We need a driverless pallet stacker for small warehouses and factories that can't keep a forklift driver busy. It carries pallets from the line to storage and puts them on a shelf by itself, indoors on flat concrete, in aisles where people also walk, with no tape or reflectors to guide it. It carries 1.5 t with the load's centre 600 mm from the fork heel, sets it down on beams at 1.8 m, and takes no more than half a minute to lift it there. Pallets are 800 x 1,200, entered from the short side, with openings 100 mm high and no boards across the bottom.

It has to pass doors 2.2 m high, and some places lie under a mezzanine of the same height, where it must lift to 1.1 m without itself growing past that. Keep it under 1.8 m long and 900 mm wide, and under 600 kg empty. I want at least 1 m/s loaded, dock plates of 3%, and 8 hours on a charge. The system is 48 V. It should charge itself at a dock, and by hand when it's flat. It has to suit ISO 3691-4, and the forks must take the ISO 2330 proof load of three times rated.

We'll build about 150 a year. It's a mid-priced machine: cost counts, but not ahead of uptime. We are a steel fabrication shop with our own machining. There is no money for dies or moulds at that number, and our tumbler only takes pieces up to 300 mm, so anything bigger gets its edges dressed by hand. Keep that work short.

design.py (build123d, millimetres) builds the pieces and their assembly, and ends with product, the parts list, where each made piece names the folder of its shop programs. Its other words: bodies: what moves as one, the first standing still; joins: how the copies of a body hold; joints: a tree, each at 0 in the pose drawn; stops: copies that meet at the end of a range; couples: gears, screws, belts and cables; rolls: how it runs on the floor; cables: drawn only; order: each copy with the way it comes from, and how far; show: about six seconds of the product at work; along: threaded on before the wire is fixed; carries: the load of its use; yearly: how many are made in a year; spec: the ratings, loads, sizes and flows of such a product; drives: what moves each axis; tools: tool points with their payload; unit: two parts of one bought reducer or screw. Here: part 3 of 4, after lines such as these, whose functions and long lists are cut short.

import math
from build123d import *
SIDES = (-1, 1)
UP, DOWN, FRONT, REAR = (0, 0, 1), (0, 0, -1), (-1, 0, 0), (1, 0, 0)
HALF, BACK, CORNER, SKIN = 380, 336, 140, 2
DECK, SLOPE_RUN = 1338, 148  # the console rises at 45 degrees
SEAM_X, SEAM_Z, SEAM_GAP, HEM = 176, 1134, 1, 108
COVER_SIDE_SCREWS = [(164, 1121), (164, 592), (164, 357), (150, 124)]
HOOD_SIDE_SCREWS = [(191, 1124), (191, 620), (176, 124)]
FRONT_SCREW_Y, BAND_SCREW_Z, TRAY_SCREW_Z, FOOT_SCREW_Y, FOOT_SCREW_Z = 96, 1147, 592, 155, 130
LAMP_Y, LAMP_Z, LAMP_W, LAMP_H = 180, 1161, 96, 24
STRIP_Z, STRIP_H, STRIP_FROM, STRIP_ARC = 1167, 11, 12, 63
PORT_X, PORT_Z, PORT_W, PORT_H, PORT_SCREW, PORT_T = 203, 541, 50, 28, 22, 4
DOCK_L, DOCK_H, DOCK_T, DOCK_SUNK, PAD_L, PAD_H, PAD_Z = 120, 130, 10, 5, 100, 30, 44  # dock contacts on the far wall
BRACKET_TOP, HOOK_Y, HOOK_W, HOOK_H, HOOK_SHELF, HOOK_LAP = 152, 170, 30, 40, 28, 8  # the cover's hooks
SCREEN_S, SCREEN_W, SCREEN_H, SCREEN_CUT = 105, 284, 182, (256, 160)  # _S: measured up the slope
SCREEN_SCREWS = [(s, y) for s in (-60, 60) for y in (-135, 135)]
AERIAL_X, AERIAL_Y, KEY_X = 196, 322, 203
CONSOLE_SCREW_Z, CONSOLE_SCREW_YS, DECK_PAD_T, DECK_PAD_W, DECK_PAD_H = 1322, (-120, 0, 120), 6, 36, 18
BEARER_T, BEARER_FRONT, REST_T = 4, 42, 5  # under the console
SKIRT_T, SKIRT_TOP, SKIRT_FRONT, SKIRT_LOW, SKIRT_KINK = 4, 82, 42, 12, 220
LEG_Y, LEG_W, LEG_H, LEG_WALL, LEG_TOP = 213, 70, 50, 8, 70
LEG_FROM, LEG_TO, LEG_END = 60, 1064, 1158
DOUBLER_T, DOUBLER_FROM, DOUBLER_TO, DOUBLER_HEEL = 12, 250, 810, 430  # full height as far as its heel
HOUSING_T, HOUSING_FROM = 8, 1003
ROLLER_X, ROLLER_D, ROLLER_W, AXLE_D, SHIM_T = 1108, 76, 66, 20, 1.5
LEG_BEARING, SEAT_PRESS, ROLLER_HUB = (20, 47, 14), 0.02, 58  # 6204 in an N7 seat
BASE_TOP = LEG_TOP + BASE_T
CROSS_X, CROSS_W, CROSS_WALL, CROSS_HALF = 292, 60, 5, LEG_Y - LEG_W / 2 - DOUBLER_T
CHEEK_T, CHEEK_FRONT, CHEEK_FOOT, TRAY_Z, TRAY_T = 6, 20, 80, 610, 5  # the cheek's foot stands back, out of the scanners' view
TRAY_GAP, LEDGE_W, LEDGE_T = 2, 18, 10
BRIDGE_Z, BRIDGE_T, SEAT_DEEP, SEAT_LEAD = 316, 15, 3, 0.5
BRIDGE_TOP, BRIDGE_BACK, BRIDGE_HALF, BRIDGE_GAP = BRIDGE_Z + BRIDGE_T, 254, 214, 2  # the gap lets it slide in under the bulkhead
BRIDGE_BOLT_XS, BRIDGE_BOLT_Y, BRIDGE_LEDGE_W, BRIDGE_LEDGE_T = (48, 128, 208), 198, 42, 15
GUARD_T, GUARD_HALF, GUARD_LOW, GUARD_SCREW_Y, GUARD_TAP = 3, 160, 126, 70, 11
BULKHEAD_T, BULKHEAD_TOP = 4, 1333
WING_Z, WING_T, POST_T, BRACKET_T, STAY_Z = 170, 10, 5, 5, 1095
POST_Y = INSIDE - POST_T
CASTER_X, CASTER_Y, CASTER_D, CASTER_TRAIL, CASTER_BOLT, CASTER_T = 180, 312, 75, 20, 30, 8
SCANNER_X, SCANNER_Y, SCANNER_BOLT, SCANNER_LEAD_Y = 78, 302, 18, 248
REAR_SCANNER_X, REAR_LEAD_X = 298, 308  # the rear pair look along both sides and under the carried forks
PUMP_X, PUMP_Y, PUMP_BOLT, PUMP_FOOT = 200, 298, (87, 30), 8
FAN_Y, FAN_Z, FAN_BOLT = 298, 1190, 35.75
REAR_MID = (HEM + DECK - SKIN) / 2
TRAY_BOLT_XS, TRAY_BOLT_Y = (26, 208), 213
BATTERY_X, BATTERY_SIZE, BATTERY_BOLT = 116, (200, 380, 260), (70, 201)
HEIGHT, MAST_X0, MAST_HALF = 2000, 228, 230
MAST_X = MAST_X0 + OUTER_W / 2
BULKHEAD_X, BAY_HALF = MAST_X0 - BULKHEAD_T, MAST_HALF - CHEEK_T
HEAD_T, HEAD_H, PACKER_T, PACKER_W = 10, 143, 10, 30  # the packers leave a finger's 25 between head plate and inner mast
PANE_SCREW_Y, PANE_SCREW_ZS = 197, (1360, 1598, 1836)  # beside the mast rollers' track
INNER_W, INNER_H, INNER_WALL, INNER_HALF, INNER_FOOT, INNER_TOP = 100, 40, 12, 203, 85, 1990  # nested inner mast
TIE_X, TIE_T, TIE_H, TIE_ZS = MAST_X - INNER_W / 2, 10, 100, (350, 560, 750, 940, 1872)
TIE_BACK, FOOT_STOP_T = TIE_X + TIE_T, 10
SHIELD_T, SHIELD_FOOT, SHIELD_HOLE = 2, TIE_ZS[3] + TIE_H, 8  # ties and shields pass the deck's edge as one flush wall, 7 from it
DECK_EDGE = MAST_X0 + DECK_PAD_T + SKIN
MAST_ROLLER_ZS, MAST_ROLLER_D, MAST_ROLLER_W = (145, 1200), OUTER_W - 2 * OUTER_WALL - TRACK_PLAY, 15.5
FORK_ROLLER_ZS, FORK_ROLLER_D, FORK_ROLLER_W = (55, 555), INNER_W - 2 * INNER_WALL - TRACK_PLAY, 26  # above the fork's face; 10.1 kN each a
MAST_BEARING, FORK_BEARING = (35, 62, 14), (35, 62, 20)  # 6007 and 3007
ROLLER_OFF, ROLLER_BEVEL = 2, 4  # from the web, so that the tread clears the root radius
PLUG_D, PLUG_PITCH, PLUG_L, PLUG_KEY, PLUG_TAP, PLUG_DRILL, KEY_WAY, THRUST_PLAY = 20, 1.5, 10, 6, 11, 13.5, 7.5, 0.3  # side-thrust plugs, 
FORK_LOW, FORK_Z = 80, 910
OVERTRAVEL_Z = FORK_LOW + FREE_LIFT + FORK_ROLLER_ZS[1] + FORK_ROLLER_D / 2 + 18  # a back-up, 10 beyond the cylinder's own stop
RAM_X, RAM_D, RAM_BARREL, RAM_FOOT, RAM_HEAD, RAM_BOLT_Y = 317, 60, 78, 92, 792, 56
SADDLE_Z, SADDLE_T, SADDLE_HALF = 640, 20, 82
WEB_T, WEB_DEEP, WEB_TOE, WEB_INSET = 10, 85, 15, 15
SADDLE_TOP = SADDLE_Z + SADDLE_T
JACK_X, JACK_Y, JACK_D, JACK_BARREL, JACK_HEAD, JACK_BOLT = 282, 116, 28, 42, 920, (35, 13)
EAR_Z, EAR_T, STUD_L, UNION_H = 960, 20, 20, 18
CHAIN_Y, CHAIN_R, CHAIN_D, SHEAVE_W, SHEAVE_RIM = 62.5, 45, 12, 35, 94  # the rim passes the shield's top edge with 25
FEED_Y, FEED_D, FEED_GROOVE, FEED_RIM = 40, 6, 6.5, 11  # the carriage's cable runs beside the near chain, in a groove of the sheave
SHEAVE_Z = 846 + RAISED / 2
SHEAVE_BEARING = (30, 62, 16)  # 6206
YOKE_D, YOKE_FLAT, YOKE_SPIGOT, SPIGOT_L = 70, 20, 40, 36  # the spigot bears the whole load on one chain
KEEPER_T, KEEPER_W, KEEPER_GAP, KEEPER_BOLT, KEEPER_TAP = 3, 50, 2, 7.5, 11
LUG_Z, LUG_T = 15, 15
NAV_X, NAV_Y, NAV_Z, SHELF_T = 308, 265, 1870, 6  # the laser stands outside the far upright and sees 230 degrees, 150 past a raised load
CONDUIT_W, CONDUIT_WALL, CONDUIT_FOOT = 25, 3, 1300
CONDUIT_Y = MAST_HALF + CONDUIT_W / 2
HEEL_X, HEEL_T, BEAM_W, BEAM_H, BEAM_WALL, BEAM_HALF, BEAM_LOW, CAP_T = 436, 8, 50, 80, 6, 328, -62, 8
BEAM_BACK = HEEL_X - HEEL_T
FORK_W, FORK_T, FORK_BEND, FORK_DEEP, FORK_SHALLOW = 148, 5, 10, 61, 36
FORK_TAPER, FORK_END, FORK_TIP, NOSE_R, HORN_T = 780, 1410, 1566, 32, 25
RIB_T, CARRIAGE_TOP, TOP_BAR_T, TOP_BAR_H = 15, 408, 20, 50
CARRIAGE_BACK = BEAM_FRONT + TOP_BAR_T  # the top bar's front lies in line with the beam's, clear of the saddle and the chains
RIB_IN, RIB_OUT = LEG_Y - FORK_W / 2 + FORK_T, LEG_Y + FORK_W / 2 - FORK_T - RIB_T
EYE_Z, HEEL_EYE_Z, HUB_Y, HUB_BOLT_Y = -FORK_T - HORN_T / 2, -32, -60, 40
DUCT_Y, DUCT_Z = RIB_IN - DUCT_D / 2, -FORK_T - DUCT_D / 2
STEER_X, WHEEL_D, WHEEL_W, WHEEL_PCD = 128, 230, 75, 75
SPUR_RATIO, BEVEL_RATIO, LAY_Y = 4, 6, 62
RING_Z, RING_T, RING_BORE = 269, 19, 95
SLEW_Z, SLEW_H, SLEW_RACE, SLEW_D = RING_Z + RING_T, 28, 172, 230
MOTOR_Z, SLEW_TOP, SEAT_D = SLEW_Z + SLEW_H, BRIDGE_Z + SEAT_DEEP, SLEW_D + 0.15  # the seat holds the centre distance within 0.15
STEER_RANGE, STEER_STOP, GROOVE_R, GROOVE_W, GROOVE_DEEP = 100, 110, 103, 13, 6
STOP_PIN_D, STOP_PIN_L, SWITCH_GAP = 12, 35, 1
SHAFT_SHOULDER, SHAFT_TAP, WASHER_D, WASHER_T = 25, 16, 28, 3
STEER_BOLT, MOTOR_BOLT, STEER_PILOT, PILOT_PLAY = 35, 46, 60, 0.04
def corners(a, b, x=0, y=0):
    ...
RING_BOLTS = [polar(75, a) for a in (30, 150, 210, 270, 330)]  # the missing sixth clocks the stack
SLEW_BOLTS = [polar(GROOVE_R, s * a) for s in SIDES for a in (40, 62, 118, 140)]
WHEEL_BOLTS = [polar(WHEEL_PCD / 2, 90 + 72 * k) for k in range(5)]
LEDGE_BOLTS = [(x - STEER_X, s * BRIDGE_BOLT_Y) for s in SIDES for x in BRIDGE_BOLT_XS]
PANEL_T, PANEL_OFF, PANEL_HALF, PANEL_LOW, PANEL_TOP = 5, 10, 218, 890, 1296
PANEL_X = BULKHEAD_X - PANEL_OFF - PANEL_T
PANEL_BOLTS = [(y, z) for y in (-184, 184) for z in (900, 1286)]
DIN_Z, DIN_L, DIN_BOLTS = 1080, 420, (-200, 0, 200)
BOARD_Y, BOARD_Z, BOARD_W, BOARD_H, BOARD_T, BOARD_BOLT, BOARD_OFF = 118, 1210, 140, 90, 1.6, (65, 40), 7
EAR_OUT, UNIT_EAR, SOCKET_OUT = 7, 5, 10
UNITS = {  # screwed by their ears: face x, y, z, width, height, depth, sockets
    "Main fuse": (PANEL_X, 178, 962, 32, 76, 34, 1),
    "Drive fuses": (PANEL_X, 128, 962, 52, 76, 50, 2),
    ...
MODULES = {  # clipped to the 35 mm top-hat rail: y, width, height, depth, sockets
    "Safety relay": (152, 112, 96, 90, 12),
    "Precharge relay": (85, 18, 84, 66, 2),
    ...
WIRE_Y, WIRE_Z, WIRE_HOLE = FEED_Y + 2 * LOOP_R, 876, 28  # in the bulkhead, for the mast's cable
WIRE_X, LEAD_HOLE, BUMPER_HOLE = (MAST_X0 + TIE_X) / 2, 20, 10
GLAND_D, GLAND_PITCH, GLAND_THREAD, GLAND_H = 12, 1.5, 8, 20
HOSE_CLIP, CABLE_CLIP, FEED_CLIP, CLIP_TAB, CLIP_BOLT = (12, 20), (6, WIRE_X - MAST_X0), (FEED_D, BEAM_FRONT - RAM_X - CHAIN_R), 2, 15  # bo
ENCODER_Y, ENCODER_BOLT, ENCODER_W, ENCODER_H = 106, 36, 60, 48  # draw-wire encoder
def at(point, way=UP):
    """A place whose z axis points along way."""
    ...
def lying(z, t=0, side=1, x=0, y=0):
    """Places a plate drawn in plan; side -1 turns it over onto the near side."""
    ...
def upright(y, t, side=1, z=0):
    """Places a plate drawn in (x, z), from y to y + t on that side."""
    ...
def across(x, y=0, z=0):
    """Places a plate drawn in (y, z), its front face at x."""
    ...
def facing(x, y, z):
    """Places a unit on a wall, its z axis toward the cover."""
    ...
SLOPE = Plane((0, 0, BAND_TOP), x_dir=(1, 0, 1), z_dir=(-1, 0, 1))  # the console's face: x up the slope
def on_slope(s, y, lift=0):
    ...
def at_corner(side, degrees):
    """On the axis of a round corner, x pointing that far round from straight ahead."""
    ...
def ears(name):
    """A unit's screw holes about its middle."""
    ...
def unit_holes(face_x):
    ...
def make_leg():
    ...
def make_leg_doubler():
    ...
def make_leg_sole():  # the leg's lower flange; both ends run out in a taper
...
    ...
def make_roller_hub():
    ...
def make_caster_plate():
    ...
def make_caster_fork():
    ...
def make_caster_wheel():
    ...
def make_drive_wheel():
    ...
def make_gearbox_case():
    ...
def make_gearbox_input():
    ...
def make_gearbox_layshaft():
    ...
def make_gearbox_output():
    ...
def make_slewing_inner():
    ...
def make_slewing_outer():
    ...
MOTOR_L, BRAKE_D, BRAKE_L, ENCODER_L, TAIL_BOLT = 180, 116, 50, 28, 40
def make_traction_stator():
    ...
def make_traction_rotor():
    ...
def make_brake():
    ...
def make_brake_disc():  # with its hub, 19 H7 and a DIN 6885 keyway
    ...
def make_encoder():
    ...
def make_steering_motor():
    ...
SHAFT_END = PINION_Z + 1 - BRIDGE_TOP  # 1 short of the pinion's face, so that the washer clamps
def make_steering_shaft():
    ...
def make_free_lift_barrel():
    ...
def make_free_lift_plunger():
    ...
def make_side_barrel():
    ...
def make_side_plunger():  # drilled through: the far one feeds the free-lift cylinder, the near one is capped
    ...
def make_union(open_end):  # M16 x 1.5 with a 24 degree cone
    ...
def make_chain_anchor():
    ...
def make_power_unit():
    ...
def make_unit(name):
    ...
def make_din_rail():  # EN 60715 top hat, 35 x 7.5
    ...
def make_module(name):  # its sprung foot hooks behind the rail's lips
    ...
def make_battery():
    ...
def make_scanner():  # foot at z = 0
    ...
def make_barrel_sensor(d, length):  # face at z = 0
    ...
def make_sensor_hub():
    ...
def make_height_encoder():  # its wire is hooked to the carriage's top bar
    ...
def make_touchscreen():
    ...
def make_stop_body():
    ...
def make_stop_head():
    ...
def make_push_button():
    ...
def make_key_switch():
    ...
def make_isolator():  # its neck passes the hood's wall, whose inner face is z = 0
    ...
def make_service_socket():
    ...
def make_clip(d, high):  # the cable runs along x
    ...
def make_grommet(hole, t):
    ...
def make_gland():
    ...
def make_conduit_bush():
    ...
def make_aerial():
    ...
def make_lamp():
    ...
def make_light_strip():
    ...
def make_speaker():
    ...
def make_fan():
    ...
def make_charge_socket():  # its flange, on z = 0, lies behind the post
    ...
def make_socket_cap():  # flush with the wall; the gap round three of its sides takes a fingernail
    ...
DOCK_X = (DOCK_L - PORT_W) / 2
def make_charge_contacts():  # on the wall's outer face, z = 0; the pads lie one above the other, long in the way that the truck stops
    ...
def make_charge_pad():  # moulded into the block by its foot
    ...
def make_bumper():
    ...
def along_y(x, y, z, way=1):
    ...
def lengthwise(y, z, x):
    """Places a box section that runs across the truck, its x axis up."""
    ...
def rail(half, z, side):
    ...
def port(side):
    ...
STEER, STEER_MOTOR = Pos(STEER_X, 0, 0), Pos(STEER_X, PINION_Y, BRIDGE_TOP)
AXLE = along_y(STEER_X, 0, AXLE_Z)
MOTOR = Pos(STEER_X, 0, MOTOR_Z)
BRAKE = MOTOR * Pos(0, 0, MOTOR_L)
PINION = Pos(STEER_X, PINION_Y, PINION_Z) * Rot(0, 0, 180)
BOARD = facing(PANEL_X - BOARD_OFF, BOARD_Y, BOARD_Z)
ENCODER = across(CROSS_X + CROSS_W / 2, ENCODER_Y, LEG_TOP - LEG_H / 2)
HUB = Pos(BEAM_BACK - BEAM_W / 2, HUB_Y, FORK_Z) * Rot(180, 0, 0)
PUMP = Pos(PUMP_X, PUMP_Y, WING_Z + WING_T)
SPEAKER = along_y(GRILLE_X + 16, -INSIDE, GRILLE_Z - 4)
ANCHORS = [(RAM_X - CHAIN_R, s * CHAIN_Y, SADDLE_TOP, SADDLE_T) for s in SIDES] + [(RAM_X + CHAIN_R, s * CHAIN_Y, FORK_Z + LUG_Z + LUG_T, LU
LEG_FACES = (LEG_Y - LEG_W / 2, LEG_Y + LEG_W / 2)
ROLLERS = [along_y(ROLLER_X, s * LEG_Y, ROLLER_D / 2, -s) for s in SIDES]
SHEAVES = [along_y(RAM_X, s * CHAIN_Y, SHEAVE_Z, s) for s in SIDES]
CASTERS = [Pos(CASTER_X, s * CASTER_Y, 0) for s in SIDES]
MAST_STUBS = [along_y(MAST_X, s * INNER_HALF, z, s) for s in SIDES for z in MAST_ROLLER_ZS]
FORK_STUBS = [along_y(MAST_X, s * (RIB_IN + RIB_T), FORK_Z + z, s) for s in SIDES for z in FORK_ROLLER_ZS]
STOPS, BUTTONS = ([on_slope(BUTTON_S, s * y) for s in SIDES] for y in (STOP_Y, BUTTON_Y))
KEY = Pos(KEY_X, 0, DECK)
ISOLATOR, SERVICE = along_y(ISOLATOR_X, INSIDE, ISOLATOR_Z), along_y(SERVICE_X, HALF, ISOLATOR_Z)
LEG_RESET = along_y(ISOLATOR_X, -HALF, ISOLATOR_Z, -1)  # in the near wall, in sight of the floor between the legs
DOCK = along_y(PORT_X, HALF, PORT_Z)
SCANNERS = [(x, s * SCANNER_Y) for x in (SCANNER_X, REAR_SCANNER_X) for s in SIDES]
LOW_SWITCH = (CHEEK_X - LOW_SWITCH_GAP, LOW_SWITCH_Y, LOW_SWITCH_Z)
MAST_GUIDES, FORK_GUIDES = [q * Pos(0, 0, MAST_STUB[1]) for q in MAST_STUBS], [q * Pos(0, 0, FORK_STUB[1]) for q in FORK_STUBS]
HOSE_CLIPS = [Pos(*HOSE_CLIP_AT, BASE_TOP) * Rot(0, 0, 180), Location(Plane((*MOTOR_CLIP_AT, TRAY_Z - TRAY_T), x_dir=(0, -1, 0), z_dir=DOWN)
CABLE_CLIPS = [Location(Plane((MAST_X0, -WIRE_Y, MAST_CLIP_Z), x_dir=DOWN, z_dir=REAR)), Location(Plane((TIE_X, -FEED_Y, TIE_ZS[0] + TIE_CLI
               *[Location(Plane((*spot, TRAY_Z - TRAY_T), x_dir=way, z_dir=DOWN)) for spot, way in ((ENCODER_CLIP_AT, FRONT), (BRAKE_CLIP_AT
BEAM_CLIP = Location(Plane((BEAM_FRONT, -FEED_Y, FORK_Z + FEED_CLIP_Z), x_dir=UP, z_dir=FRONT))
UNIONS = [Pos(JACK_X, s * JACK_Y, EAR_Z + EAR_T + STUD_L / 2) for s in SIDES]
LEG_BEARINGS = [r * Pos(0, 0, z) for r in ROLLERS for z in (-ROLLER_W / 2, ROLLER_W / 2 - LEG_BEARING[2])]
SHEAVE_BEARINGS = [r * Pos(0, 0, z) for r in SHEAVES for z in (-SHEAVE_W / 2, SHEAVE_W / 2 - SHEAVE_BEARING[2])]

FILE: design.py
PLACES = {
    "Leg": [across(LEG_FROM, s * LEG_Y, LEG_TOP - LEG_H / 2) for s in SIDES],
    "Leg doubler": [upright(y, DOUBLER_T, s) for s in SIDES for y in (LEG_FACES[0] - DOUBLER_T, LEG_FACES[1])],
    "Leg sole": [Pos(0, s * LEG_Y, SKIRT_LOW) for s in SIDES],
    "Roller cheek": [upright(y, HOUSING_T, s) for s in SIDES for y in (LEG_FACES[0] - HOUSING_T, LEG_FACES[1])],
    "Leg end": [across(LEG_END - HOUSING_T, s * LEG_Y, LEG_TOP) for s in SIDES],
    "Cross tube": [lengthwise(-CROSS_HALF, LEG_TOP - LEG_H / 2, CROSS_X)],
    "Base plate": [lying(LEG_TOP)],
    "Skirt": [Pos()],
    "Outer rail": [rail(MAST_HALF, BASE_TOP, s) for s in SIDES],
    "Head plate": [across(MAST_X0 - PACKER_T - HEAD_T, 0, HEIGHT)],

    "Head packer": [across(MAST_X0 - PACKER_T, s * (MAST_HALF - PACKER_W / 2), HEIGHT) for s in SIDES],
    "Bay cheek": [upright(BAY_HALF, CHEEK_T, s) for s in SIDES],
    "Tray ledge": [lying(TRAY_Z - TRAY_T - LEDGE_T, LEDGE_T, s) for s in SIDES],
    "Bridge ledge": [lying(BRIDGE_Z - BRIDGE_LEDGE_T, BRIDGE_LEDGE_T, s) for s in SIDES],
    "Drive bridge": [lying(BRIDGE_Z, x=STEER_X)],
    "Bulkhead": [across(BULKHEAD_X)],
    "Deck pad": [across(MAST_X0, y, CONSOLE_SCREW_Z) for y in CONSOLE_SCREW_YS],
    "Wing plate": [lying(WING_Z, WING_T, s) for s in SIDES],
    "Seam post": [upright(POST_Y, POST_T, s) for s in SIDES],
    "Post stay": [lying(STAY_Z, POST_T, s) for s in SIDES],
    "Console bearer": [upright(MAST_HALF, BEARER_T, s) for s in SIDES],
    "Stop rest": [Location(SLOPE) * lying(-SKIN - REST_T, REST_T, s) for s in SIDES],
    "Gear guard": [across(BRIDGE_BACK)],
    "Window guard": [Pos()],
    "Rear panel": [lying(REAR_MID, 0, s) for s in SIDES],
    "Cover bracket": [Pos(0, s * (BAY_HALF - BRACKET_L / 2), 0) for s in SIDES],
    "Laser conduit": [Pos(NAV_X, CONDUIT_Y, CONDUIT_FOOT)],
    "Inner rail": [rail(INNER_HALF, INNER_FOOT, s) for s in SIDES],
    "Mast tie": [across(TIE_X, 0, z) for z in TIE_ZS],
    "Tie shield": [across(TIE_X, 0, z + TIE_H) for z in TIE_ZS[1:3]],
    "Mast shield": [across(TIE_X, 0, SHIELD_FOOT)],
    "Foot stop": [rail(INNER_HALF - INNER_WALL, FORK_LOW + FORK_ROLLER_ZS[0] - FORK_ROLLER_D / 2 - FOOT_STOP_T, s) for s in SIDES],
    "Saddle": [lying(SADDLE_Z)],
    "Saddle web": [upright(SADDLE_HALF, WEB_T, s) for s in SIDES],
    "Rod ear": [Pos(JACK_X, s * JACK_Y, EAR_Z) for s in SIDES],
    "Laser shelf": [Pos(NAV_X, NAV_Y, NAV_Z)],
    "Mast stub": MAST_STUBS,
    "Mast bearing inner": MAST_GUIDES,
    "Mast bearing outer": MAST_GUIDES,
    "Mast roller": MAST_GUIDES,
    "Crosshead": [along_y(RAM_X, 0, SHEAVE_Z, -1)],
    "Chain keeper": [Pos(RAM_X, 0, SHEAVE_Z)],
    "Sheave": SHEAVES,
    "Sheave bearing inner": SHEAVE_BEARINGS,
    "Sheave bearing outer": SHEAVE_BEARINGS,
    "Sheave spacer": [q * Pos(0, 0, -SHEAVE_SPACER / 2) for q in SHEAVES],
    "Sheave circlip": [q * Pos(0, 0, SHEAVE_W / 2 + 0.25) for q in SHEAVES],
    "Carriage cheek": [upright(RIB_IN, RIB_T, s, FORK_Z) for s in SIDES],
    "Fork rib": [upright(RIB_OUT, RIB_T, s, FORK_Z) for s in SIDES],
    "Fork beam": [lengthwise(CAP_T - BEAM_HALF, FORK_Z + BEAM_H / 2, BEAM_BACK - BEAM_W / 2)],
    "Beam cap": [upright(BEAM_HALF - CAP_T, CAP_T, s, FORK_Z) for s in SIDES],
    "Heel plate": [across(BEAM_BACK, 0, FORK_Z)],
    "Top bar": [across(CARRIAGE_BACK - TOP_BAR_T, 0, FORK_Z + CARRIAGE_TOP)],
    "Chain lug": [Pos(RAM_X + CHAIN_R, s * CHAIN_Y, FORK_Z + LUG_Z) for s in SIDES],
    "Fork": [Pos(0, -LEG_Y, FORK_Z)],
    "Far fork": [Pos(0, LEG_Y, FORK_Z)],
    "Fork conduit": [lying(FORK_Z + DUCT_Z, 0, s) for s in SIDES],
    "Fork tip": [Pos(FORK_END, s * LEG_Y, FORK_Z - FORK_T) for s in SIDES],
    "Tip horn": [Pos(FORK_END, s * LEG_Y, FORK_Z - FORK_T - HORN_T) for s in SIDES],
    "Carriage stub": FORK_STUBS,
    "Carriage bearing inner": FORK_GUIDES,
    "Carriage bearing outer": FORK_GUIDES,
    "Carriage roller": FORK_GUIDES,
    "Thrust plug": [q * Pos(0, 0, width + ROLLER_OFF - THRUST_PLAY - PLUG_L) for guides, width in ((MAST_GUIDES, MAST_ROLLER_W), (FORK_GUIDES, FORK_ROLLER_W)) for q in guides],
    "Load roller": ROLLERS,
    "Roller hub": ROLLERS,
    "Roller bearing inner": LEG_BEARINGS,
    "Roller bearing outer": LEG_BEARINGS,
    "Roller spacer": [r * Pos(0, 0, -SPACER_L / 2) for r in ROLLERS],
    "Roller shim": [r * Pos(0, 0, z) for r in ROLLERS for z in (-ROLLER_W / 2 - SHIM_T, ROLLER_W / 2)],
    "Roller axle": [r * Pos(0, 0, -LEG_W / 2 - HOUSING_T) for r in ROLLERS],
    "Axle circlip": [r * Pos(0, 0, AXLE_L + 0.25 - LEG_W / 2 - HOUSING_T) for r in ROLLERS],
    "Caster plate": CASTERS,
    "Caster fork": CASTERS,
    "Caster wheel": [c * along_y(CASTER_TRAIL, 0, CASTER_D / 2) for c in CASTERS],
    "Drive wheel": [AXLE],
    "Gearbox case": [STEER],
    "Gearbox input": [STEER],
    "Gearbox layshaft": [STEER * Pos(0, LAY_Y, 0)],
    "Gearbox output": [AXLE],
    "Ring gear": [STEER * Pos(0, 0, RING_Z)],
    "Slewing inner": [STEER * Pos(0, 0, SLEW_Z)],
    "Slewing outer": [STEER * Pos(0, 0, SLEW_Z)],
    "Traction stator": [MOTOR],
    "Traction rotor": [MOTOR],
    "Brake": [BRAKE],
    "Brake disc": [BRAKE],
    "Motor encoder": [BRAKE * Pos(0, 0, BRAKE_L)],
    "Steering motor": [STEER_MOTOR],
    "Steering shaft": [STEER_MOTOR * Rot(0, 0, 180)],
    "Pinion": [PINION],
    "Pinion washer": [PINION * Pos(0, 0, -WASHER_T)],
    "Stop pin": [Pos(STEER_X - GROOVE_R, 0, SLEW_Z - GROOVE_DEEP + 1)],
    "Home switch": [at((STEER_X, GROOVE_R, SLEW_Z + SWITCH_GAP), DOWN)],
    "Switch nut": [Pos(STEER_X, GROOVE_R, BRIDGE_TOP)],
    "Height switch": [at(LOW_SWITCH, REAR)],
    "Height switch nut": [at((BRIDGE_BACK, *LOW_SWITCH[1:]), FRONT)],
    "Free lift barrel": [Pos(RAM_X, 0, 0)],
    "Free lift plunger": [Pos(RAM_X, 0, 0)],
    "Side barrel": [Pos(JACK_X, s * JACK_Y, 0) for s in SIDES],
    "Side plunger": [Pos(JACK_X, s * JACK_Y, 0) for s in SIDES],
    "Plunger nut": [Pos(JACK_X, s * JACK_Y, EAR_Z + EAR_T) for s in SIDES],
    "Bleed cap": UNIONS[:1],
    "Hose union": UNIONS[1:],
    "Chain anchor": [Pos(x, y, z) for x, y, z, t in ANCHORS],
    "Anchor nut": [Pos(x, y, z + dz) * Rot(0, 0, 30) for x, y, z, t in ANCHORS for dz in (0, -t - 10.8)],
    "Power unit": [PUMP],
    "Front cover": [Pos()],
    "Cover hook": [Pos(SKIN, s * HOOK_Y, z) for z in (BRACKET_TOP, SEAM_Z + HOOK_LAP - HOOK_H) for s in SIDES],
    "Hood": [Pos()],
    "Console": [Pos()],
    "Seam strip": [across(SKIN)],
    "Bumper": [Pos()],
    "Battery tray": [Pos()],
    "Battery": [Pos(BATTERY_X, 0, TRAY_Z)],
    "Electrical plate": [across(PANEL_X)],
    "Plate pillar": [facing(BULKHEAD_X, y, z) for y, z in PANEL_BOLTS],
    "Board standoff": [facing(PANEL_X + PANEL_T, y, z) for y, z in corners(*BOARD_BOLT, BOARD_Y, BOARD_Z)],
    "Interface board": [BOARD],
    "DIN rail": [facing(PANEL_X, 0, DIN_Z)],
    **{name: [facing(*u[:3])] for name, u in UNITS.items() if name != "Steering drive"},
    "Steering drive": [along_y(*UNITS["Steering drive"][:3], -1)],
    **{name: [facing(PANEL_X, u[0], DIN_Z)] for name, u in MODULES.items()},
    "Safety scanner": [Pos(x, y, WING_Z) * Rot(180, 0, 0) for x, y in SCANNERS],
    "Navigation laser": [Pos(NAV_X, NAV_Y, NAV_Z + SHELF_T)],
    "Fork eye": [at((FORK_TIP - 1, s * LEG_Y, FORK_Z + EYE_Z), REAR) for s in SIDES] + [at((HEEL_X, 0, FORK_Z + HEEL_EYE_Z), REAR)],
    "Eye nut": [at((FORK_TIP - HORN_NOSE, s * LEG_Y, FORK_Z + EYE_Z), FRONT) for s in SIDES] + [at((BEAM_BACK, 0, FORK_Z + HEEL_EYE_Z), FRONT)],
    "Sensor hub": [HUB],
    "Height encoder": [ENCODER],
    "Touchscreen": [on_slope(SCREEN_S, 0)],
    "Stop body": STOPS,
    "Stop head": STOPS,
    "Push button": [*BUTTONS, LEG_RESET],
    "Key switch": [KEY],
    "Ring nut": [q * Pos(0, 0, -SKIN - 5) for q in (*STOPS, *BUTTONS, KEY)],
    "Isolator": [ISOLATOR],
    "Service socket": [SERVICE],
    "Rear ring nut": [SERVICE * Pos(0, 0, -SKIN - 5), ISOLATOR * Pos(0, 0, SKIN), LEG_RESET * Pos(0, 0, -SKIN - 5)],
    "Bulkhead grommet": [across(BULKHEAD_X + BULKHEAD_T / 2, -WIRE_Y, WIRE_Z)],
    "Plate grommet": [Pos(x, s * SCANNER_LEAD_Y, WING_Z + WING_T / 2) for x in (SCANNER_X, REAR_LEAD_X) for s in SIDES],
    "Cable gland": [Pos(RAM_X - CHAIN_R, -FEED_Y, SADDLE_TOP)],
    "Conduit bush": [Pos(NAV_X, CONDUIT_Y, CONDUIT_FOOT)],
    "Hose clip": HOSE_CLIPS,
    "Cable clip": CABLE_CLIPS,
    "Feed clip": [BEAM_CLIP],
    "Aerial": [Pos(AERIAL_X, s * AERIAL_Y, DECK) for s in SIDES],
    "Aerial nut": [Pos(AERIAL_X, s * AERIAL_Y, DECK - SKIN - 4) for s in SIDES],
    "Lamp": [facing(SKIN, s * LAMP_Y, LAMP_Z) for s in SIDES],
    "Light strip": [at_corner(s, STRIP_FROM + STRIP_ARC / 2) * Pos(0, 0, STRIP_Z) for s in SIDES],
    "Speaker": [SPEAKER],
    "Fan": [facing(BACK - SKIN, -FAN_Y, FAN_Z)],
    "Charge socket": [port(-1)],
    "Socket cap": [port(-1)],
    "Charge contacts": [DOCK],
    "Charge pad": [DOCK * Pos(DOCK_X, s * PAD_Z, DOCK_T) for s in SIDES],
}


def spots(place, points, z, way=UP):
    return [place * at((u, v, z), way) for u, v in points]


def skin_screws(on_front, on_sides):
    return [at((0, y, z), FRONT) for y, z in on_front] + [at((x, s * HALF, z), (0, s, 0)) for s in SIDES for x, z in on_sides]


def unit_screws(face_x):
    return [at((face_x - UNIT_EAR, y, z), FRONT) for y, z in unit_holes(face_x)]


SCREWS = {  # standard, thread, length, places; all but the covers' go in with thread locker
    "Caster screw": ("ISO4762", 8, 16, [q for c in CASTERS for q in spots(c, corners(CASTER_BOLT, CASTER_BOLT), WING_Z - CASTER_T, DOWN)]),
    "Wheel screw": ("ISO4762", 10, 20, spots(AXLE, WHEEL_BOLTS, -2, DOWN)),
    "Ring screw": ("ISO4762", 8, 50, spots(STEER, RING_BOLTS, MOTOR_Z - 9)),
    "Ledge screw": ("ISO4762", 10, 30, spots(STEER, LEDGE_BOLTS, BRIDGE_TOP)),
    "Bridge screw": ("ISO4762", 8, 30, spots(STEER, SLEW_BOLTS, BRIDGE_TOP)),
    "Motor screw": ("ISO4762", 8, 25, spots(MOTOR, corners(MOTOR_BOLT, MOTOR_BOLT), 12)),
    "Brake screw": ("ISO4762", 5, 60, spots(BRAKE, [(0, s * TAIL_BOLT) for s in SIDES], BRAKE_L)),
    "Encoder screw": ("ISO4762", 3, 8, spots(BRAKE, [(s * 33, 0) for s in SIDES], BRAKE_L + 2)),
    "Steering screw": ("ISO4762", 6, 20, spots(STEER_MOTOR, corners(STEER_BOLT, STEER_BOLT), 10)),
    "Pinion screw": ("ISO4762", 6, 16, [PINION * at((0, 0, -WASHER_T), DOWN)]),
    "Foot screw": ("ISO4762", 8, 20, [at((JACK_X + JACK_BOLT[0], s * JACK_Y + k * JACK_BOLT[1], BASE_TOP + 12)) for s in SIDES for k in SIDES]),
    "Saddle screw": ("ISO4762", 8, 30, [at((RAM_X, s * RAM_BOLT_Y, SADDLE_TOP + 15)) for s in SIDES]),
    "Crosshead set screw": ("ISO4026", 8, 12, [at((RAM_X + YOKE_SPIGOT / 2 + 11.98, 0, SHEAVE_Z), REAR)]),
    "Keeper screw": ("ISO7380", 5, 12, [at((x, y, SHEAVE_Z), (0, y, 0)) for x, y in corners(KEEPER_BOLT, YOKE_END + KEEPER_T, RAM_X)]),
    "Overtravel screw": ("ISO4762", 10, 12, [at((MAST_X, s * (INNER_HALF - INNER_WALL), OVERTRAVEL_Z), (0, -s, 0)) for s in SIDES]),
    "Pump screw": ("ISO4762", 8, 16, spots(PUMP, corners(*PUMP_BOLT), PUMP_FOOT)),
    "Guard screw": ("ISO7380", 5, 12, [at((BRIDGE_BACK + GUARD_T, s * GUARD_SCREW_Y, BRIDGE_Z + BRIDGE_T / 2), REAR) for s in SIDES]),
    "Clip screw": ("ISO7380", 4, 6, [q * Pos(0, CLIP_BOLT, CLIP_TAB) for q in (HOSE_CLIPS[0], *CABLE_CLIPS[:2])]),
    "Tray clip screw": ("ISO7380", 4, 6, [q * Pos(0, CLIP_BOLT, CLIP_TAB) for q in (HOSE_CLIPS[1], *CABLE_CLIPS[2:])]),
    "Feed clip screw": ("ISO7380", 4, 6, [BEAM_CLIP * Pos(0, CLIP_BOLT, CLIP_TAB)]),
    "Scanner screw": ("ISO4762", 4, 16, [at((x + k * SCANNER_BOLT, y, WING_Z + WING_T)) for x, y in SCANNERS for k in SIDES]),
    "Laser screw": ("ISO4762", 4, 12, [at((NAV_X + k * SCANNER_BOLT, NAV_Y, NAV_Z), DOWN) for k in SIDES]),
    "Hub screw": ("ISO4762", 4, 10, spots(HUB, [(0, s * HUB_BOLT_Y) for s in SIDES], 4)),
    "Wire encoder screw": ("ISO4762", 4, 10, spots(ENCODER, [(s * ENCODER_BOLT, 0) for s in SIDES], 4)),
    "Drive screw": ("ISO4762", 4, 10, unit_screws(BULKHEAD_X)),
    "Upright screw": ("ISO4762", 4, 12, spots(PLACES["Steering drive"][0], ears("Steering drive"), UNIT_EAR)),
    "Unit screw": ("ISO4762", 4, 10, unit_screws(PANEL_X)),
    "Rail screw": ("ISO7380", 4, 6, [at((PANEL_X - 1, y, DIN_Z), FRONT) for y in DIN_BOLTS]),
    "Board screw": ("ISO4762", 3, 8, spots(BOARD, corners(*BOARD_BOLT), BOARD_T)),
    "Plate screw": ("ISO7380", 4, 12, [at((PANEL_X, y, z), FRONT) for y, z in PANEL_BOLTS]),
    "Tray screw": ("ISO7380", 5, 12, [at((x, s * TRAY_BOLT_Y, TRAY_Z)) for s in SIDES for x in TRAY_BOLT_XS]),
    "Battery screw": ("ISO4762", 5, 10, [at((x, y, TRAY_Z + 4)) for x, y in corners(*BATTERY_BOLT, BATTERY_X)]),
    "Port screw": ("ISO4762", 4, 8, spots(port(-1), [(0, k * PORT_SCREW) for k in SIDES], -PORT_T, DOWN)),
    "Dock screw": ("ISO4762", 4, 12, spots(DOCK, [(0, k * PORT_SCREW) for k in SIDES], DOCK_T - DOCK_SUNK)),
    "Fan screw": ("ISO7380", 4, 12, [at((BACK, y, z), REAR) for y, z in corners(FAN_BOLT, FAN_BOLT, -FAN_Y, FAN_Z)]),
    "Bumper screw": ("ISO4762", 4, 12, [at(Vector(point) + Vector(way) * SKIRT_T, way) for point, way in bumper_screw_spots()]),
    "Screen screw": ("ISO7380", 4, 6, spots(on_slope(SCREEN_S, 0), SCREEN_SCREWS, -SKIN, DOWN)),
    "Console screw": ("ISO7380", 4, 6, [at((DECK_EDGE, y, CONSOLE_SCREW_Z), REAR) for y in CONSOLE_SCREW_YS]),
    "Window screw": ("ISO7380", 5, 8, [at((MAST_X0 - SKIN, s * PANE_SCREW_Y, z), FRONT) for s in SIDES for z in PANE_SCREW_ZS]),
    "Band screw": ("ISO7380", 5, 8, skin_screws([(s * FRONT_SCREW_Y, BAND_SCREW_Z) for s in SIDES], [])),
    "Hood screw": ("ISO7380", 5, 8, skin_screws([], HOOD_SIDE_SCREWS)),
    "Cover screw": ("ISO7380", 5, 8, skin_screws(COVER_FRONT_SCREWS, COVER_SIDE_SCREWS)),
}
PLACES.update({name: s[3] for name, s in SCREWS.items()})


def placed(name, piece):
    return [place * piece for place in PLACES[name]]


def screws(name):
    return placed(name, make_screw(*SCREWS[name][:3]))


if __name__ == "__main__":
    assembly = Compound(children=[
        *placed("Leg", make_leg()),  # Leg
        *placed("Leg doubler", make_leg_doubler()),  # Leg doubler
        *placed("Leg sole", make_leg_sole()),  # Leg sole
        *placed("Roller cheek", make_roller_cheek()),  # Roller cheek
        *placed("Leg end", make_leg_end()),  # Leg end
        *placed("Cross tube", make_cross_tube()),  # Cross tube
        *placed("Base plate", make_base_plate()),  # Base plate
        *placed("Skirt", make_skirt()),  # Skirt
        *placed("Outer rail", make_outer_rail()),  # Outer rail
        *placed("Head plate", make_head_plate()),  # Head plate
        *placed("Head packer", make_head_packer()),  # Head packer
        *placed("Bay cheek", make_bay_cheek()),  # Bay cheek
        *placed("Tray ledge", make_tray_ledge()),  # Tray ledge
        *placed("Bridge ledge", make_bridge_ledge()),  # Bridge ledge
        *placed("Drive bridge", make_drive_bridge()),  # Drive bridge
        *placed("Bulkhead", make_bulkhead()),  # Bulkhead
        *placed("Deck pad", make_deck_pad()),  # Deck pad
        *placed("Wing plate", make_wing_plate()),  # Wing plate
        *placed("Seam post", make_seam_post()),  # Seam post
        *placed("Post stay", make_post_stay()),  # Post stay
        *placed("Console bearer", make_console_bearer()),  # Console bearer
        *placed("Stop rest", make_stop_rest()),  # Stop rest
        *placed("Gear guard", make_gear_guard()),  # Gear guard
        *placed("Window guard", make_window_guard()),  # Window guard
        *placed("Rear panel", make_rear_panel()),  # Rear panel
        *placed("Cover bracket", make_cover_bracket()),  # Cover bracket
        *placed("Laser conduit", make_laser_conduit()),  # Laser conduit
        *placed("Laser shelf", make_laser_shelf()),  # Laser shelf
        *placed("Inner rail", make_inner_rail()),  # Inner rail
        *placed("Mast tie", make_mast_tie()),  # Mast tie
        *placed("Tie shield", make_tie_shield()),  # Tie shield
        *placed("Mast shield", make_mast_shield()),  # Mast shield
        *placed("Foot stop", make_foot_stop()),  # Foot stop
        *placed("Saddle", make_saddle()),  # Saddle
        *placed("Saddle web", make_saddle_web()),  # Saddle web
        *placed("Rod ear", make_rod_ear()),  # Rod ear
        *placed("Mast stub", make_mast_stub()),  # Mast stub
        *placed("Mast bearing inner", make_bearing_ring(MAST_BEARING, False)),  # Mast bearing inner
        *placed("Mast bearing outer", make_bearing_ring(MAST_BEARING, True)),  # Mast bearing outer
        *placed("Mast roller", make_mast_roller()),  # Mast roller
        *placed("Crosshead", make_crosshead()),  # Crosshead
        *placed("Chain keeper", make_chain_keeper()),  # Chain keeper
        *placed("Sheave", make_sheave()),  # Sheave
        *placed("Sheave bearing inner", make_bearing_ring(SHEAVE_BEARING, False)),  # Sheave bearing inner
        *placed("Sheave bearing outer", make_bearing_ring(SHEAVE_BEARING, True)),  # Sheave bearing outer
        *placed("Sheave spacer", make_sheave_spacer()),  # Sheave spacer
        *placed("Sheave circlip", make_circlip(28.6, 35, 1.5)),  # Sheave circlip
        *placed("Carriage cheek", make_carriage_cheek()),  # Carriage cheek
        *placed("Fork rib", make_fork_rib()),  # Fork rib
        *placed("Fork beam", make_fork_beam()),  # Fork beam
        *placed("Beam cap", make_beam_cap()),  # Beam cap
        *placed("Heel plate", make_heel_plate()),  # Heel plate
        *placed("Top bar", make_top_bar()),  # Top bar
        *placed("Chain lug", make_chain_lug()),  # Chain lug
        *placed("Fork", make_fork()),  # Fork
        *placed("Far fork", make_far_fork()),  # Far fork
        *placed("Fork conduit", make_fork_conduit()),  # Fork conduit
        *placed("Fork tip", make_fork_tip()),  # Fork tip
        *placed("Tip horn", make_tip_horn()),  # Tip horn
        *placed("Carriage stub", make_carriage_stub()),  # Carriage stub
        *placed("Carriage bearing inner", make_bearing_ring(FORK_BEARING, False)),  # Carriage bearing inner
        *placed("Carriage bearing outer", make_bearing_ring(FORK_BEARING, True)),  # Carriage bearing outer
        *placed("Carriage roller", make_carriage_roller()),  # Carriage roller
        *placed("Thrust plug", make_thrust_plug()),  # Thrust plug
        *placed("Load roller", make_load_roller()),  # Load roller
        *placed("Roller hub", make_roller_hub()),  # Roller hub
        *placed("Roller bearing inner", make_bearing_ring(LEG_BEARING, False)),  # Roller bearing inner
        *placed("Roller bearing outer", make_bearing_ring(LEG_BEARING, True)),  # Roller bearing outer

        *placed("Roller spacer", make_roller_spacer()),  # Roller spacer
        *placed("Roller shim", make_roller_shim()),  # Roller shim
        *placed("Roller axle", make_roller_axle()),  # Roller axle
        *placed("Axle circlip", make_circlip(19, 23, 1.2)),  # Axle circlip
        *placed("Caster plate", make_caster_plate()),  # Caster plate
        *placed("Caster fork", make_caster_fork()),  # Caster fork
        *placed("Caster wheel", make_caster_wheel()),  # Caster wheel
        *placed("Drive wheel", make_drive_wheel()),  # Drive wheel
        *placed("Gearbox case", make_gearbox_case()),  # Gearbox case
        *placed("Gearbox input", make_gearbox_input()),  # Gearbox input
        *placed("Gearbox layshaft", make_gearbox_layshaft()),  # Gearbox layshaft
        *placed("Gearbox output", make_gearbox_output()),  # Gearbox output
        *placed("Ring gear", make_ring_gear()),  # Ring gear
        *placed("Slewing inner", make_slewing_inner()),  # Slewing inner
        *placed("Slewing outer", make_slewing_outer()),  # Slewing outer
        *placed("Traction stator", make_traction_stator()),  # Traction stator
        *placed("Traction rotor", make_traction_rotor()),  # Traction rotor
        *placed("Brake", make_brake()),  # Brake
        *placed("Brake disc", make_brake_disc()),  # Brake disc
        *placed("Motor encoder", make_encoder()),  # Motor encoder
        *placed("Steering motor", make_steering_motor()),  # Steering motor
        *placed("Steering shaft", make_steering_shaft()),  # Steering shaft
        *placed("Pinion", make_pinion()),  # Pinion
        *placed("Pinion washer", make_pinion_washer()),  # Pinion washer
        *placed("Stop pin", make_dowel()),  # Stop pin
        *placed("Home switch", make_barrel_sensor(8, 60)),  # Home switch
        *placed("Switch nut", make_nut(8, 13, 4)),  # Switch nut
        *placed("Height switch", make_barrel_sensor(12, 40)),  # Height switch
        *placed("Height switch nut", make_nut(12, 18, 6)),  # Height switch nut
        *placed("Free lift barrel", make_free_lift_barrel()),  # Free lift barrel
        *placed("Free lift plunger", make_free_lift_plunger()),  # Free lift plunger
        *placed("Side barrel", make_side_barrel()),  # Side barrel
        *placed("Side plunger", make_side_plunger()),  # Side plunger
        *placed("Plunger nut", make_nut(16, 24, 8)),  # Plunger nut
        *placed("Bleed cap", make_union(False)),  # Bleed cap
        *placed("Hose union", make_union(True)),  # Hose union
        *placed("Chain anchor", make_chain_anchor()),  # Chain anchor
        *placed("Anchor nut", make_nut(12, 18, 10.8)),  # Anchor nut
        *placed("Power unit", make_power_unit()),  # Power unit
        *placed("Front cover", make_front_cover()),  # Front cover
        *placed("Cover hook", make_cover_hook()),  # Cover hook
        *placed("Hood", make_hood()),  # Hood
        *placed("Console", make_console()),  # Console
        *placed("Seam strip", make_seam_strip()),  # Seam strip
        *placed("Bumper", make_bumper()),  # Bumper
        *placed("Battery tray", make_battery_tray()),  # Battery tray
        *placed("Battery", make_battery()),  # Battery
        *placed("Electrical plate", make_electrical_plate()),  # Electrical plate
        *placed("Plate pillar", make_pillar()),  # Plate pillar
        *placed("Board standoff", make_standoff()),  # Board standoff
        *placed("Interface board", make_interface_board()),  # Interface board
        *placed("DIN rail", make_din_rail()),  # DIN rail
        *placed("Main fuse", make_unit("Main fuse")),  # Main fuse
        *placed("Drive fuses", make_unit("Drive fuses")),  # Drive fuses
        *placed("Main contactor", make_unit("Main contactor")),  # Main contactor
        *placed("Pump controller", make_unit("Pump controller")),  # Pump controller
        *placed("Converter", make_unit("Converter")),  # Converter
        *placed("Navigation controller", make_unit("Navigation controller")),  # Navigation controller
        *placed("Traction drive", make_unit("Traction drive")),  # Traction drive
        *placed("Steering drive", make_unit("Steering drive")),  # Steering drive
        *placed("Safety relay", make_module("Safety relay")),  # Safety relay
        *placed("Precharge relay", make_module("Precharge relay")),  # Precharge relay
        *placed("Breakers", make_module("Breakers")),  # Breakers
        *placed("Charge contactor", make_module("Charge contactor")),  # Charge contactor
        *placed("Terminal blocks", make_module("Terminal blocks")),  # Terminal blocks
        *placed("Network switch", make_module("Network switch")),  # Network switch
        *placed("Radio client", make_module("Radio client")),  # Radio client
        *placed("Safety scanner", make_scanner()),  # Safety scanner
        *placed("Navigation laser", make_scanner()),  # Navigation laser
        *placed("Fork eye", make_barrel_sensor(12, 40)),  # Fork eye
        *placed("Eye nut", make_nut(12, 18, 6)),  # Eye nut
        *placed("Sensor hub", make_sensor_hub()),  # Sensor hub
        *placed("Height encoder", make_height_encoder()),  # Height encoder
        *placed("Touchscreen", make_touchscreen()),  # Touchscreen
        *placed("Stop body", make_stop_body()),  # Stop body
        *placed("Stop head", make_stop_head()),  # Stop head
        *placed("Push button", make_push_button()),  # Push button
        *placed("Key switch", make_key_switch()),  # Key switch
        *placed("Ring nut", make_nut(22, 25, 5)),  # Ring nut
        *placed("Isolator", make_isolator()),  # Isolator
        *placed("Service socket", make_service_socket()),  # Service socket
        *placed("Rear ring nut", make_nut(22, 25, 5)),  # Rear ring nut
        *placed("Bulkhead grommet", make_grommet(WIRE_HOLE, BULKHEAD_T)),  # Bulkhead grommet
        *placed("Plate grommet", make_grommet(LEAD_HOLE, WING_T)),  # Plate grommet
        *placed("Cable gland", make_gland()),  # Cable gland
        *placed("Conduit bush", make_conduit_bush()),  # Conduit bush
        *placed("Hose clip", make_clip(*HOSE_CLIP)),  # Hose clip
        *placed("Cable clip", make_clip(*CABLE_CLIP)),  # Cable clip
        *placed("Feed clip", make_clip(*FEED_CLIP)),  # Feed clip
        *placed("Aerial", make_aerial()),  # Aerial
        *placed("Aerial nut", make_nut(8, 13, 4)),  # Aerial nut
        *placed("Lamp", make_lamp()),  # Lamp
        *placed("Light strip", make_light_strip()),  # Light strip
        *placed("Speaker", make_speaker()),  # Speaker
        *placed("Fan", make_fan()),  # Fan
        *placed("Charge socket", make_charge_socket()),  # Charge socket
        *placed("Socket cap", make_socket_cap()),  # Socket cap
        *placed("Charge contacts", make_charge_contacts()),  # Charge contacts
        *placed("Charge pad", make_charge_pad()),  # Charge pad
        *screws("Caster screw"),  # Caster screw
        *screws("Wheel screw"),  # Wheel screw
        *screws("Ring screw"),  # Ring screw
        *screws("Ledge screw"),  # Ledge screw
        *screws("Bridge screw"),  # Bridge screw
        *screws("Motor screw"),  # Motor screw
        *screws("Brake screw"),  # Brake screw
        *screws("Encoder screw"),  # Encoder screw
        *screws("Steering screw"),  # Steering screw
        *screws("Pinion screw"),  # Pinion screw
        *screws("Foot screw"),  # Foot screw
        *screws("Saddle screw"),  # Saddle screw
        *screws("Crosshead set screw"),  # Crosshead set screw
        *screws("Keeper screw"),  # Keeper screw
        *screws("Overtravel screw"),  # Overtravel screw
        *screws("Pump screw"),  # Pump screw
        *screws("Guard screw"),  # Guard screw
        *screws("Clip screw"),  # Clip screw
        *screws("Tray clip screw"),  # Tray clip screw
        *screws("Feed clip screw"),  # Feed clip screw
        *screws("Scanner screw"),  # Scanner screw
        *screws("Laser screw"),  # Laser screw
        *screws("Hub screw"),  # Hub screw
        *screws("Wire encoder screw"),  # Wire encoder screw
        *screws("Drive screw"),  # Drive screw
        *screws("Upright screw"),  # Upright screw
        *screws("Unit screw"),  # Unit screw
        *screws("Rail screw"),  # Rail screw
        *screws("Board screw"),  # Board screw
        *screws("Plate screw"),  # Plate screw
        *screws("Tray screw"),  # Tray screw
        *screws("Battery screw"),  # Battery screw
        *screws("Port screw"),  # Port screw
        *screws("Dock screw"),  # Dock screw
        *screws("Fan screw"),  # Fan screw
        *screws("Bumper screw"),  # Bumper screw
        *screws("Screen screw"),  # Screen screw
        *screws("Console screw"),  # Console screw
        *screws("Window screw"),  # Window screw
        *screws("Band screw"),  # Band screw
        *screws("Hood screw"),  # Hood screw
        *screws("Cover screw"),  # Cover screw
    ])


# ================= the product =================

def copies(*names):
    """Copy names: "Leg" gives all legs, "Leg-2" that one."""
    return [c for n in names for c in ([f"{n}-{k + 1}" for k in range(len(PLACES[n]))] if n in PLACES else [n])]


def of_side(name, side):
    """The copies of a piece on the near (-1) or far (1) side."""
    every = copies(name)
    return every[:len(every) // 2] if side < 0 else every[len(every) // 2:]


def joined(how, first, second):
    """Joins each copy of first to its share of the copies of second."""
    a, b = copies(first), copies(second)
    n = max(len(a), len(b))
    return [[a[k * len(a) // n], b[k * len(b) // n], how] for k in range(n)]


def put(name, way=UP, travel=60, **more):
    names = [name] if isinstance(name, str) else name
    return {"put": copies(*names), **({"from": list(way), "travel": travel} if "path" not in more else {}), **more}


def first(*names):
    return {"put": copies(*names)}


def sideways(name, travel=40, inward=False):
    """Each side's copies come in from their own side, or from the middle."""
    return [put(of_side(name, s), (0, -s if inward else s, 0), travel) for s in SIDES]


def along_axis(name, travel, sign=1, only=None):
    """One step for each direction in which the copies' own z axes point."""
    ways = {}
    for copy, place in zip(copies(name), PLACES[name]):
        if only is None or copy in only:
            ways.setdefault(tuple(round(sign * v, 4) + 0.0 for v in Plane(place).z_dir), []).append(copy)
    return [put(names, way, travel) for way, names in ways.items()]


def drive_in(name):
    return along_axis(name, SCREWS[name][2] + 2)


def group(name, *steps):
    return {"group": name, "steps": list(steps)}


def thread(d, pitch, start, end, male=False):
    return {"male": male, "d": d, "pitch": pitch, "from": list(start), "to": list(end)}


def tapped(d, pitch, points, z0, z1):
    return [thread(d, pitch, (u, v, z0), (u, v, z1)) for u, v in points]


def made(material, finish, *names):
    return {n: {"folder": n.lower().replace(" ", "_"), "material": material, "finish": finish, **({"threads": FINE_THREADS[n]} if n in FINE_THREADS else {})} for n in names}


def bought(what, finish, grams=None, material=None, **more):
    return {"bought": what, "finish": finish, **({"grams": grams} if grams else {}), **({"material": material} if material else {}), **more}


S355, GREY, YELLOW, BLACK, STEEL = "structural steel S355", "#48484a paint", "#f6f01a paint", "black plastic", "steel"
GEARBOX = "drive wheel gearbox 24:1, spur and bevel reducer in oil, with taper bearings and lip seal"
SLEWING = "sealed crossed-roller slewing bearing 95 x 230 x 28"  # sold with the gearbox, drilled to suit it
TRACTION = "servo motor 48 V 1.5 kW 3000 rpm, 4.8 N m rated, 14 N m peak"
STEERING = "servo gearmotor 48 V 400 W with 40:1 planetary gearbox and two-channel absolute encoder"
FREE_CYLINDER = "single-acting hydraulic cylinder, plunger 60, stroke 600, 20 MPa, with burst valve"
SIDE_CYLINDER = "single-acting hydraulic cylinder, plunger 28, stroke 720, 20 MPa, with burst valve"
# 740 kg stand on each load wheel at rated load, 920 with the load 50 off centre: the hard grade of tyre, which bears some 30% more than the usual 92 Shore A
LOAD_WHEEL = "load wheel 76 x 66, polyurethane 70 Shore D on a steel hub, 950 kg"
CASTER = "sprung swivel castor, polyurethane wheel 75 x 32, 200 kg, travel 10, preload 300 N, 100 N/mm"
# The first circuit alone stops the empty truck at 0.20 g, in under 0.8 s; it would tip at 0.3 g. Both together give 3340 N at the tyre:
# they stop the laden truck at 1.7 m/s2, in 0.44 m from 1.2 m/s, and hold 17% of its weight.
BRAKE_UNIT = "two-circuit spring-applied brake, 5 + 11 N m, the second delayed 0.8 s by a capacitor in a loop of its own, keyed hub, 24 V 40 W"
DOCK_BLOCK = "charging contact block, two brass pads 100 x 30, 58 V 30 A"
STOP = "emergency stop button 22 mm, mushroom 40, two NC contacts 24 V 6 A"
BEARING_6206, BEARING_6007, BEARING_3007 = "ball bearing 6206-2RS 30 x 62 x 16", "ball bearing 6007-2RS 35 x 62 x 14", "double-row ball bearing 3007-2RS 35 x 62 x 20"
BARREL_THREAD = [thread(22, 1.5, (0, 0, 0), (0, 0, -14), True)]
SCANNER_THREADS = tapped(4, 0.7, [(s * SCANNER_BOLT, 0) for s in SIDES], 0, 10)
FINE_THREADS = {
    "Drive bridge": tapped(8, 1, [(0, GROOVE_R)], SEAT_DEEP, BRIDGE_T),
    "Gear guard": tapped(12, 1, [LOW_SWITCH[1:]], 0, GUARD_T),
    "Heel plate": tapped(12, 1, [(0, HEEL_EYE_Z)], 0, HEEL_T),
    "Tip horn": [thread(12, 1, (TIP_L, 0, HORN_T / 2), (TIP_L - HORN_NOSE, 0, HORN_T / 2))],
    "Saddle": tapped(GLAND_D, GLAND_PITCH, [(RAM_X - CHAIN_R, -FEED_Y)], 0, SADDLE_T),
    **{name: tapped(PLUG_D, PLUG_PITCH, [(0, 0)], sum(s[1:]), sum(s[1:]) - PLUG_TAP) for name, s in (("Mast stub", MAST_STUB), ("Carriage stub", FORK_STUB))},
    "Thrust plug": [thread(PLUG_D, PLUG_PITCH, (0, 0, 0), (0, 0, PLUG_L), True)],
}
CHASSIS = ["Leg", "Leg doubler", "Leg sole", "Roller cheek", "Leg end", "Cross tube", "Base plate", "Outer rail", "Head plate", "Head packer", "Bay cheek", "Tray ledge", "Bridge ledge", "Bulkhead",
           "Deck pad", "Wing plate", "Seam post", "Post stay", "Console bearer", "Stop rest", "Laser conduit", "Laser shelf"]
INNER_MAST = ["Inner rail", "Mast tie", "Foot stop", "Saddle", "Saddle web", "Rod ear", "Mast stub"]
SHIELDS = ["Tie shield", "Mast shield"]
FORKS = {"near": "Fork", "far": "Far fork"}
CARRIAGE = ["Carriage cheek", "Fork rib", "Fork beam", "Beam cap", "Heel plate", "Top bar", "Chain lug", *FORKS.values(), "Fork tip", "Tip horn", "Carriage stub"]

PIECES = {
    **made(S355, GREY, *CHASSIS, *CARRIAGE, "Drive bridge"),
    **made("structural steel S460", GREY, "Carriage cheek", *FORKS.values()),  # the inner bar may see 432 MPa at the proof load
    **made(S355, "#2c2c2e paint", *INNER_MAST),
    **made("steel DC01", "#2c2c2e paint", *SHIELDS),
    **made("mild steel S235", GREY, "Skirt", "Cover bracket", "Gear guard", "Fork conduit"),
    **made("steel DC01", GREY, "Hood", "Rear panel", "Window guard"),
    **made("steel DC01", YELLOW, "Front cover", "Cover hook", "Console"),
    **made("mild steel S235", "zinc steel", "Seam strip", "Battery tray", "Roller shim", "Roller spacer", "Sheave spacer", "Chain keeper", "Pinion washer"),
    **made("aluminium 5052-H32", "aluminium", "Electrical plate"),
    **made("steel C45", "blackened steel", "Roller axle", "Sheave", "Ring gear", "Pinion"),
    **made("alloy steel 42CrMo4", "blackened steel", "Crosshead", "Mast roller", "Carriage roller"),
    **made("phosphor bronze", "bronze", "Thrust plug"),
    **made("FR4", "green plastic", "Interface board"),
    **{name: {"bought": f"{s[0]} M{s[1]}x{s[2]}"} for name, s in SCREWS.items()},
    **{name: {"bought": "ISO7380 M5x8", "finish": "blackened steel"} for name in ("Band screw", "Hood screw")},
    "Anchor nut": {"bought": "ISO4032 M12"},
    "Plunger nut": {"bought": "ISO4035 M16x1.5"},
    "Aerial nut": {"bought": "ISO4035 M8"},
    **{name: {"bought": "ISO4035 M12x1"} for name in ("Eye nut", "Height switch nut")},
    "Switch nut": {"bought": "ISO4035 M8x1"},
    "Stop pin": {"bought": "ISO2338 12x35"},
    "Board standoff": {"bought": "STANDOFF M3x12"},
    "Roller bearing inner": {"bought": "BEARING 6204"},
    "Roller bearing outer": {"bought": "BEARING 6204"},
    "Sheave bearing inner": bought(BEARING_6206, STEEL, 60),
    "Sheave bearing outer": bought(BEARING_6206, STEEL, 140),
    "Sheave circlip": bought("circlip DIN 471 30 x 1.5", "blackened steel", 3, "spring steel", flexible=True),
    "Axle circlip": bought("circlip DIN 471 20 x 1.2", "blackened steel", 1.3, "spring steel", flexible=True),
    "Mast bearing inner": bought(BEARING_6007, STEEL, 50),
    "Mast bearing outer": bought(BEARING_6007, STEEL, 105),
    "Carriage bearing inner": bought(BEARING_3007, STEEL, 70),
    "Carriage bearing outer": bought(BEARING_3007, STEEL, 150),
    "Load roller": bought(LOAD_WHEEL, "#55555a rubber", 150),
    "Roller hub": bought(LOAD_WHEEL, STEEL, 550),
    "Caster plate": bought(CASTER, "zinc steel", 1100),
    "Caster fork": bought(CASTER, "zinc steel", 600),
    "Caster wheel": bought(CASTER, "#55555a rubber", 300),
    "Drive wheel": bought("polyurethane drive wheel 230 x 75 on an iron centre", "#303030 rubber", 5900),
    "Gearbox case": bought(GEARBOX, "light grey paint", 11000, threads=tapped(8, 1.25, RING_BOLTS, RING_Z, RING_Z - 16)),
    "Gearbox input": bought(GEARBOX, STEEL, 280),
    "Gearbox layshaft": bought(GEARBOX, STEEL, 1300),
    "Gearbox output": bought(GEARBOX, STEEL, 2600, threads=tapped(10, 1.5, WHEEL_BOLTS, 8, 22)),
    "Slewing inner": bought(SLEWING, STEEL, 3500, threads=tapped(8, 1.25, corners(MOTOR_BOLT, MOTOR_BOLT), SLEW_H, SLEW_H - 18)),
    "Slewing outer": bought(SLEWING, STEEL, 3700, threads=tapped(8, 1.25, SLEW_BOLTS, SLEW_TOP - SLEW_Z, SLEW_TOP - SLEW_Z - SLEW_H)),
    "Traction stator": bought(TRACTION, "black paint", 5200, threads=tapped(5, 0.8, [(0, s * TAIL_BOLT) for s in SIDES], MOTOR_L, MOTOR_L - 12)),
    "Traction rotor": bought(TRACTION, STEEL, 2300),
    "Brake": bought(BRAKE_UNIT, "zinc steel", 2900, threads=tapped(3, 0.5, [(s * 33, 0) for s in SIDES], BRAKE_L, BRAKE_L - 10)),
    "Brake disc": bought(BRAKE_UNIT, STEEL, 250),
    "Motor encoder": bought("hollow-shaft safety encoder, sine and cosine, 5 V", BLACK, 150),
    "Steering motor": bought(STEERING, "black paint", 3700),
    "Steering shaft": bought(STEERING, STEEL, 400, threads=tapped(6, 1, [(0, 0)], SHAFT_END, SHAFT_END + SHAFT_TAP)),
    "Home switch": bought("inductive proximity switch M8, 24 V", "nickel", 25, threads=[thread(8, 1, (0, 0, 0), (0, 0, -60), True)]),
    "Height switch": bought("inductive safety switch M12, range 4, two outputs, 24 V", "nickel", 30, threads=[thread(12, 1, (0, 0, 0), (0, 0, -40), True)]),
    "Free lift barrel": bought(FREE_CYLINDER, "black paint", 10500),
    "Free lift plunger": bought(FREE_CYLINDER, "chrome", 7900),
    "Side barrel": bought(SIDE_CYLINDER, "black paint", 4000),
    "Side plunger": bought(SIDE_CYLINDER, "chrome", 3900, threads=[thread(16, 1.5, (0, 0, EAR_Z), (0, 0, EAR_Z + EAR_T + STUD_L), True)]),
    "Hose union": bought("union nut M16 x 1.5 with cutting ring, for 10 mm steel tube", "zinc steel", 25, threads=[thread(16, 1.5, (0, 0, 0), (0, 0, STUD_L / 2))]),
    "Bleed cap": bought("blanking cap M16 x 1.5", "zinc steel", 25, threads=[thread(16, 1.5, (0, 0, 0), (0, 0, STUD_L / 2))]),
    "Chain anchor": bought("leaf chain anchor bolt M12 with pin, for BL444", "zinc steel", 130, threads=[thread(12, 1.75, (0, 0, 24), (0, 0, -42), True)]),
    "Power unit": bought("hydraulic power unit 48 V 2 kW, gear pump 2.7 ml, 4 l tank, 16 MPa relief, proportional lowering valve 24 V, "
                         "pressure transmitter, two-channel safety transmitter for the load", "#30343a paint", 16100),
    "Bumper": bought("rubber safety edge 22 x 22 on its carrier, formed to the body, 24 V", "#2a2a2a rubber", 1200,
                     threads=[thread(4, 0.7, point, Vector(point) - Vector(way) * 10) for point, way in bumper_screw_spots()]),
    "Battery": bought("LiFePO4 battery 48 V 60 Ah with BMS protection, thermistors and SB175 plug", "#23406e paint", 29000),
    "Plate pillar": bought("hexagon pillar M4 x 10, male and female", "zinc steel", 3, threads=[thread(4, 0.7, (0, 0, 0), (0, 0, -5), True), thread(4, 0.7, (0, 0, PANEL_OFF), (0, 0, 2))]),
    "DIN rail": bought("top-hat rail 35 x 7.5, 420 long", "zinc steel", 140, "mild steel S235"),
    "Main fuse": bought("fuse 125 A 80 V in its holder", BLACK, 120),
    "Drive fuses": bought("fuse block 80 V, 50 A and 16 A, with minus bar", BLACK, 180),
    "Charge contactor": bought("DC contactor 60 V 40 A, two poles, coil 24 V", "grey plastic", 300),
    "Isolator": bought("battery isolator switch 60 V 200 A", "red plastic", 260, threads=[thread(22, 1.5, (0, 0, 0), (0, 0, 12), True)]),
    "Service socket": bought("Ethernet panel socket 22 mm", BLACK, 20, threads=BARREL_THREAD),
    "Bulkhead grommet": bought("rubber grommet for a 28 hole in 4 mm plate", "black rubber", 4, "rubber"),
    "Plate grommet": bought("rubber grommet for a 20 hole in 10 mm plate", "black rubber", 4, "rubber"),
    "Conduit bush": bought("rubber cable bush for 25 x 25 x 3 tube", "black rubber", 4, "rubber"),
    "Hose clip": bought("stand-off clip for 12 mm tube or cable", BLACK, 6, "PA6"),
    "Cable clip": bought("stand-off clip for 6 mm cable", BLACK, 2, "PA6"),
    "Feed clip": bought("stand-off clamp for 6 mm cable, 16 high", BLACK, 3, "PA6"),
    "Cable gland": bought("cable gland M12 x 1.5 for 6 mm cable", "nickel", 12, threads=[thread(GLAND_D, GLAND_PITCH, (0, 0, 0), (0, 0, -GLAND_THREAD), True)]),
    "Main contactor": bought("DC contactor 48 V 200 A, coil 24 V, with mirror contact", BLACK, 650),
    "Pump controller": bought("pump motor controller 48 V 150 A with bus studs, enable input, CAN", "aluminium", 900),
    "Converter": bought("isolated DC converter 48 V to 24 V 300 W", "aluminium", 550),
    "Navigation controller": bought("AGV navigation controller 24 V 15 W, Ethernet, CAN, RS485", "#30343a paint", 1300),
    "Traction drive": bought("servo drive 48 V 50 A, 120 A peak, 24 V logic supply, safe torque off, encoder feed-through", "aluminium", 1100),
    "Steering drive": bought("servo drive 48 V 15 A, 40 A peak, 24 V logic supply, safe torque off, encoder feed-through", "aluminium", 500),
    "Safety relay": bought("modular safety controller 24 V 9 W, two channels, with speed and angle monitor, analogue inputs, timed outputs, brake outputs 2 A and Ethernet", "yellow plastic", 850),
    "Precharge relay": bought("precharge relay 60 V with its resistor of 22 ohm, coil 24 V", "grey plastic", 120),
    "Breakers": bought("circuit breakers 60 V DC, 10 A, and 32 A with two poles", "white plastic", 330),
    "Terminal blocks": bought("fused terminal blocks 24 V 15 A", "grey plastic", 200),
    "Network switch": bought("Ethernet switch, ten ports, with PoE, 24 V 6 W", "#30343a paint", 450),
    "Radio client": bought("Wi-Fi client 24 V 6 W", "#30343a paint", 260),
    "Safety scanner": bought("safety laser scanner 270 degrees, 3 m, switched fields, scan data by Ethernet, 24 V 4 W", "light grey plastic", 250, threads=SCANNER_THREADS),
    "Navigation laser": bought("navigation laser scanner 25 m, 24 V 4 W", BLACK, 250, threads=SCANNER_THREADS),
    "Fork eye": bought("photoelectric sensor M12 with test input, 24 V", "nickel", 25, threads=[thread(12, 1, (0, 0, 0), (0, 0, -40), True)]),
    "Sensor hub": bought("sensor junction box M8, four ports, 24 V", BLACK, 90),
    "Height encoder": bought("draw-wire encoder 3 m, CAN, 24 V", "aluminium", 400),  # 2300 are out at full lift
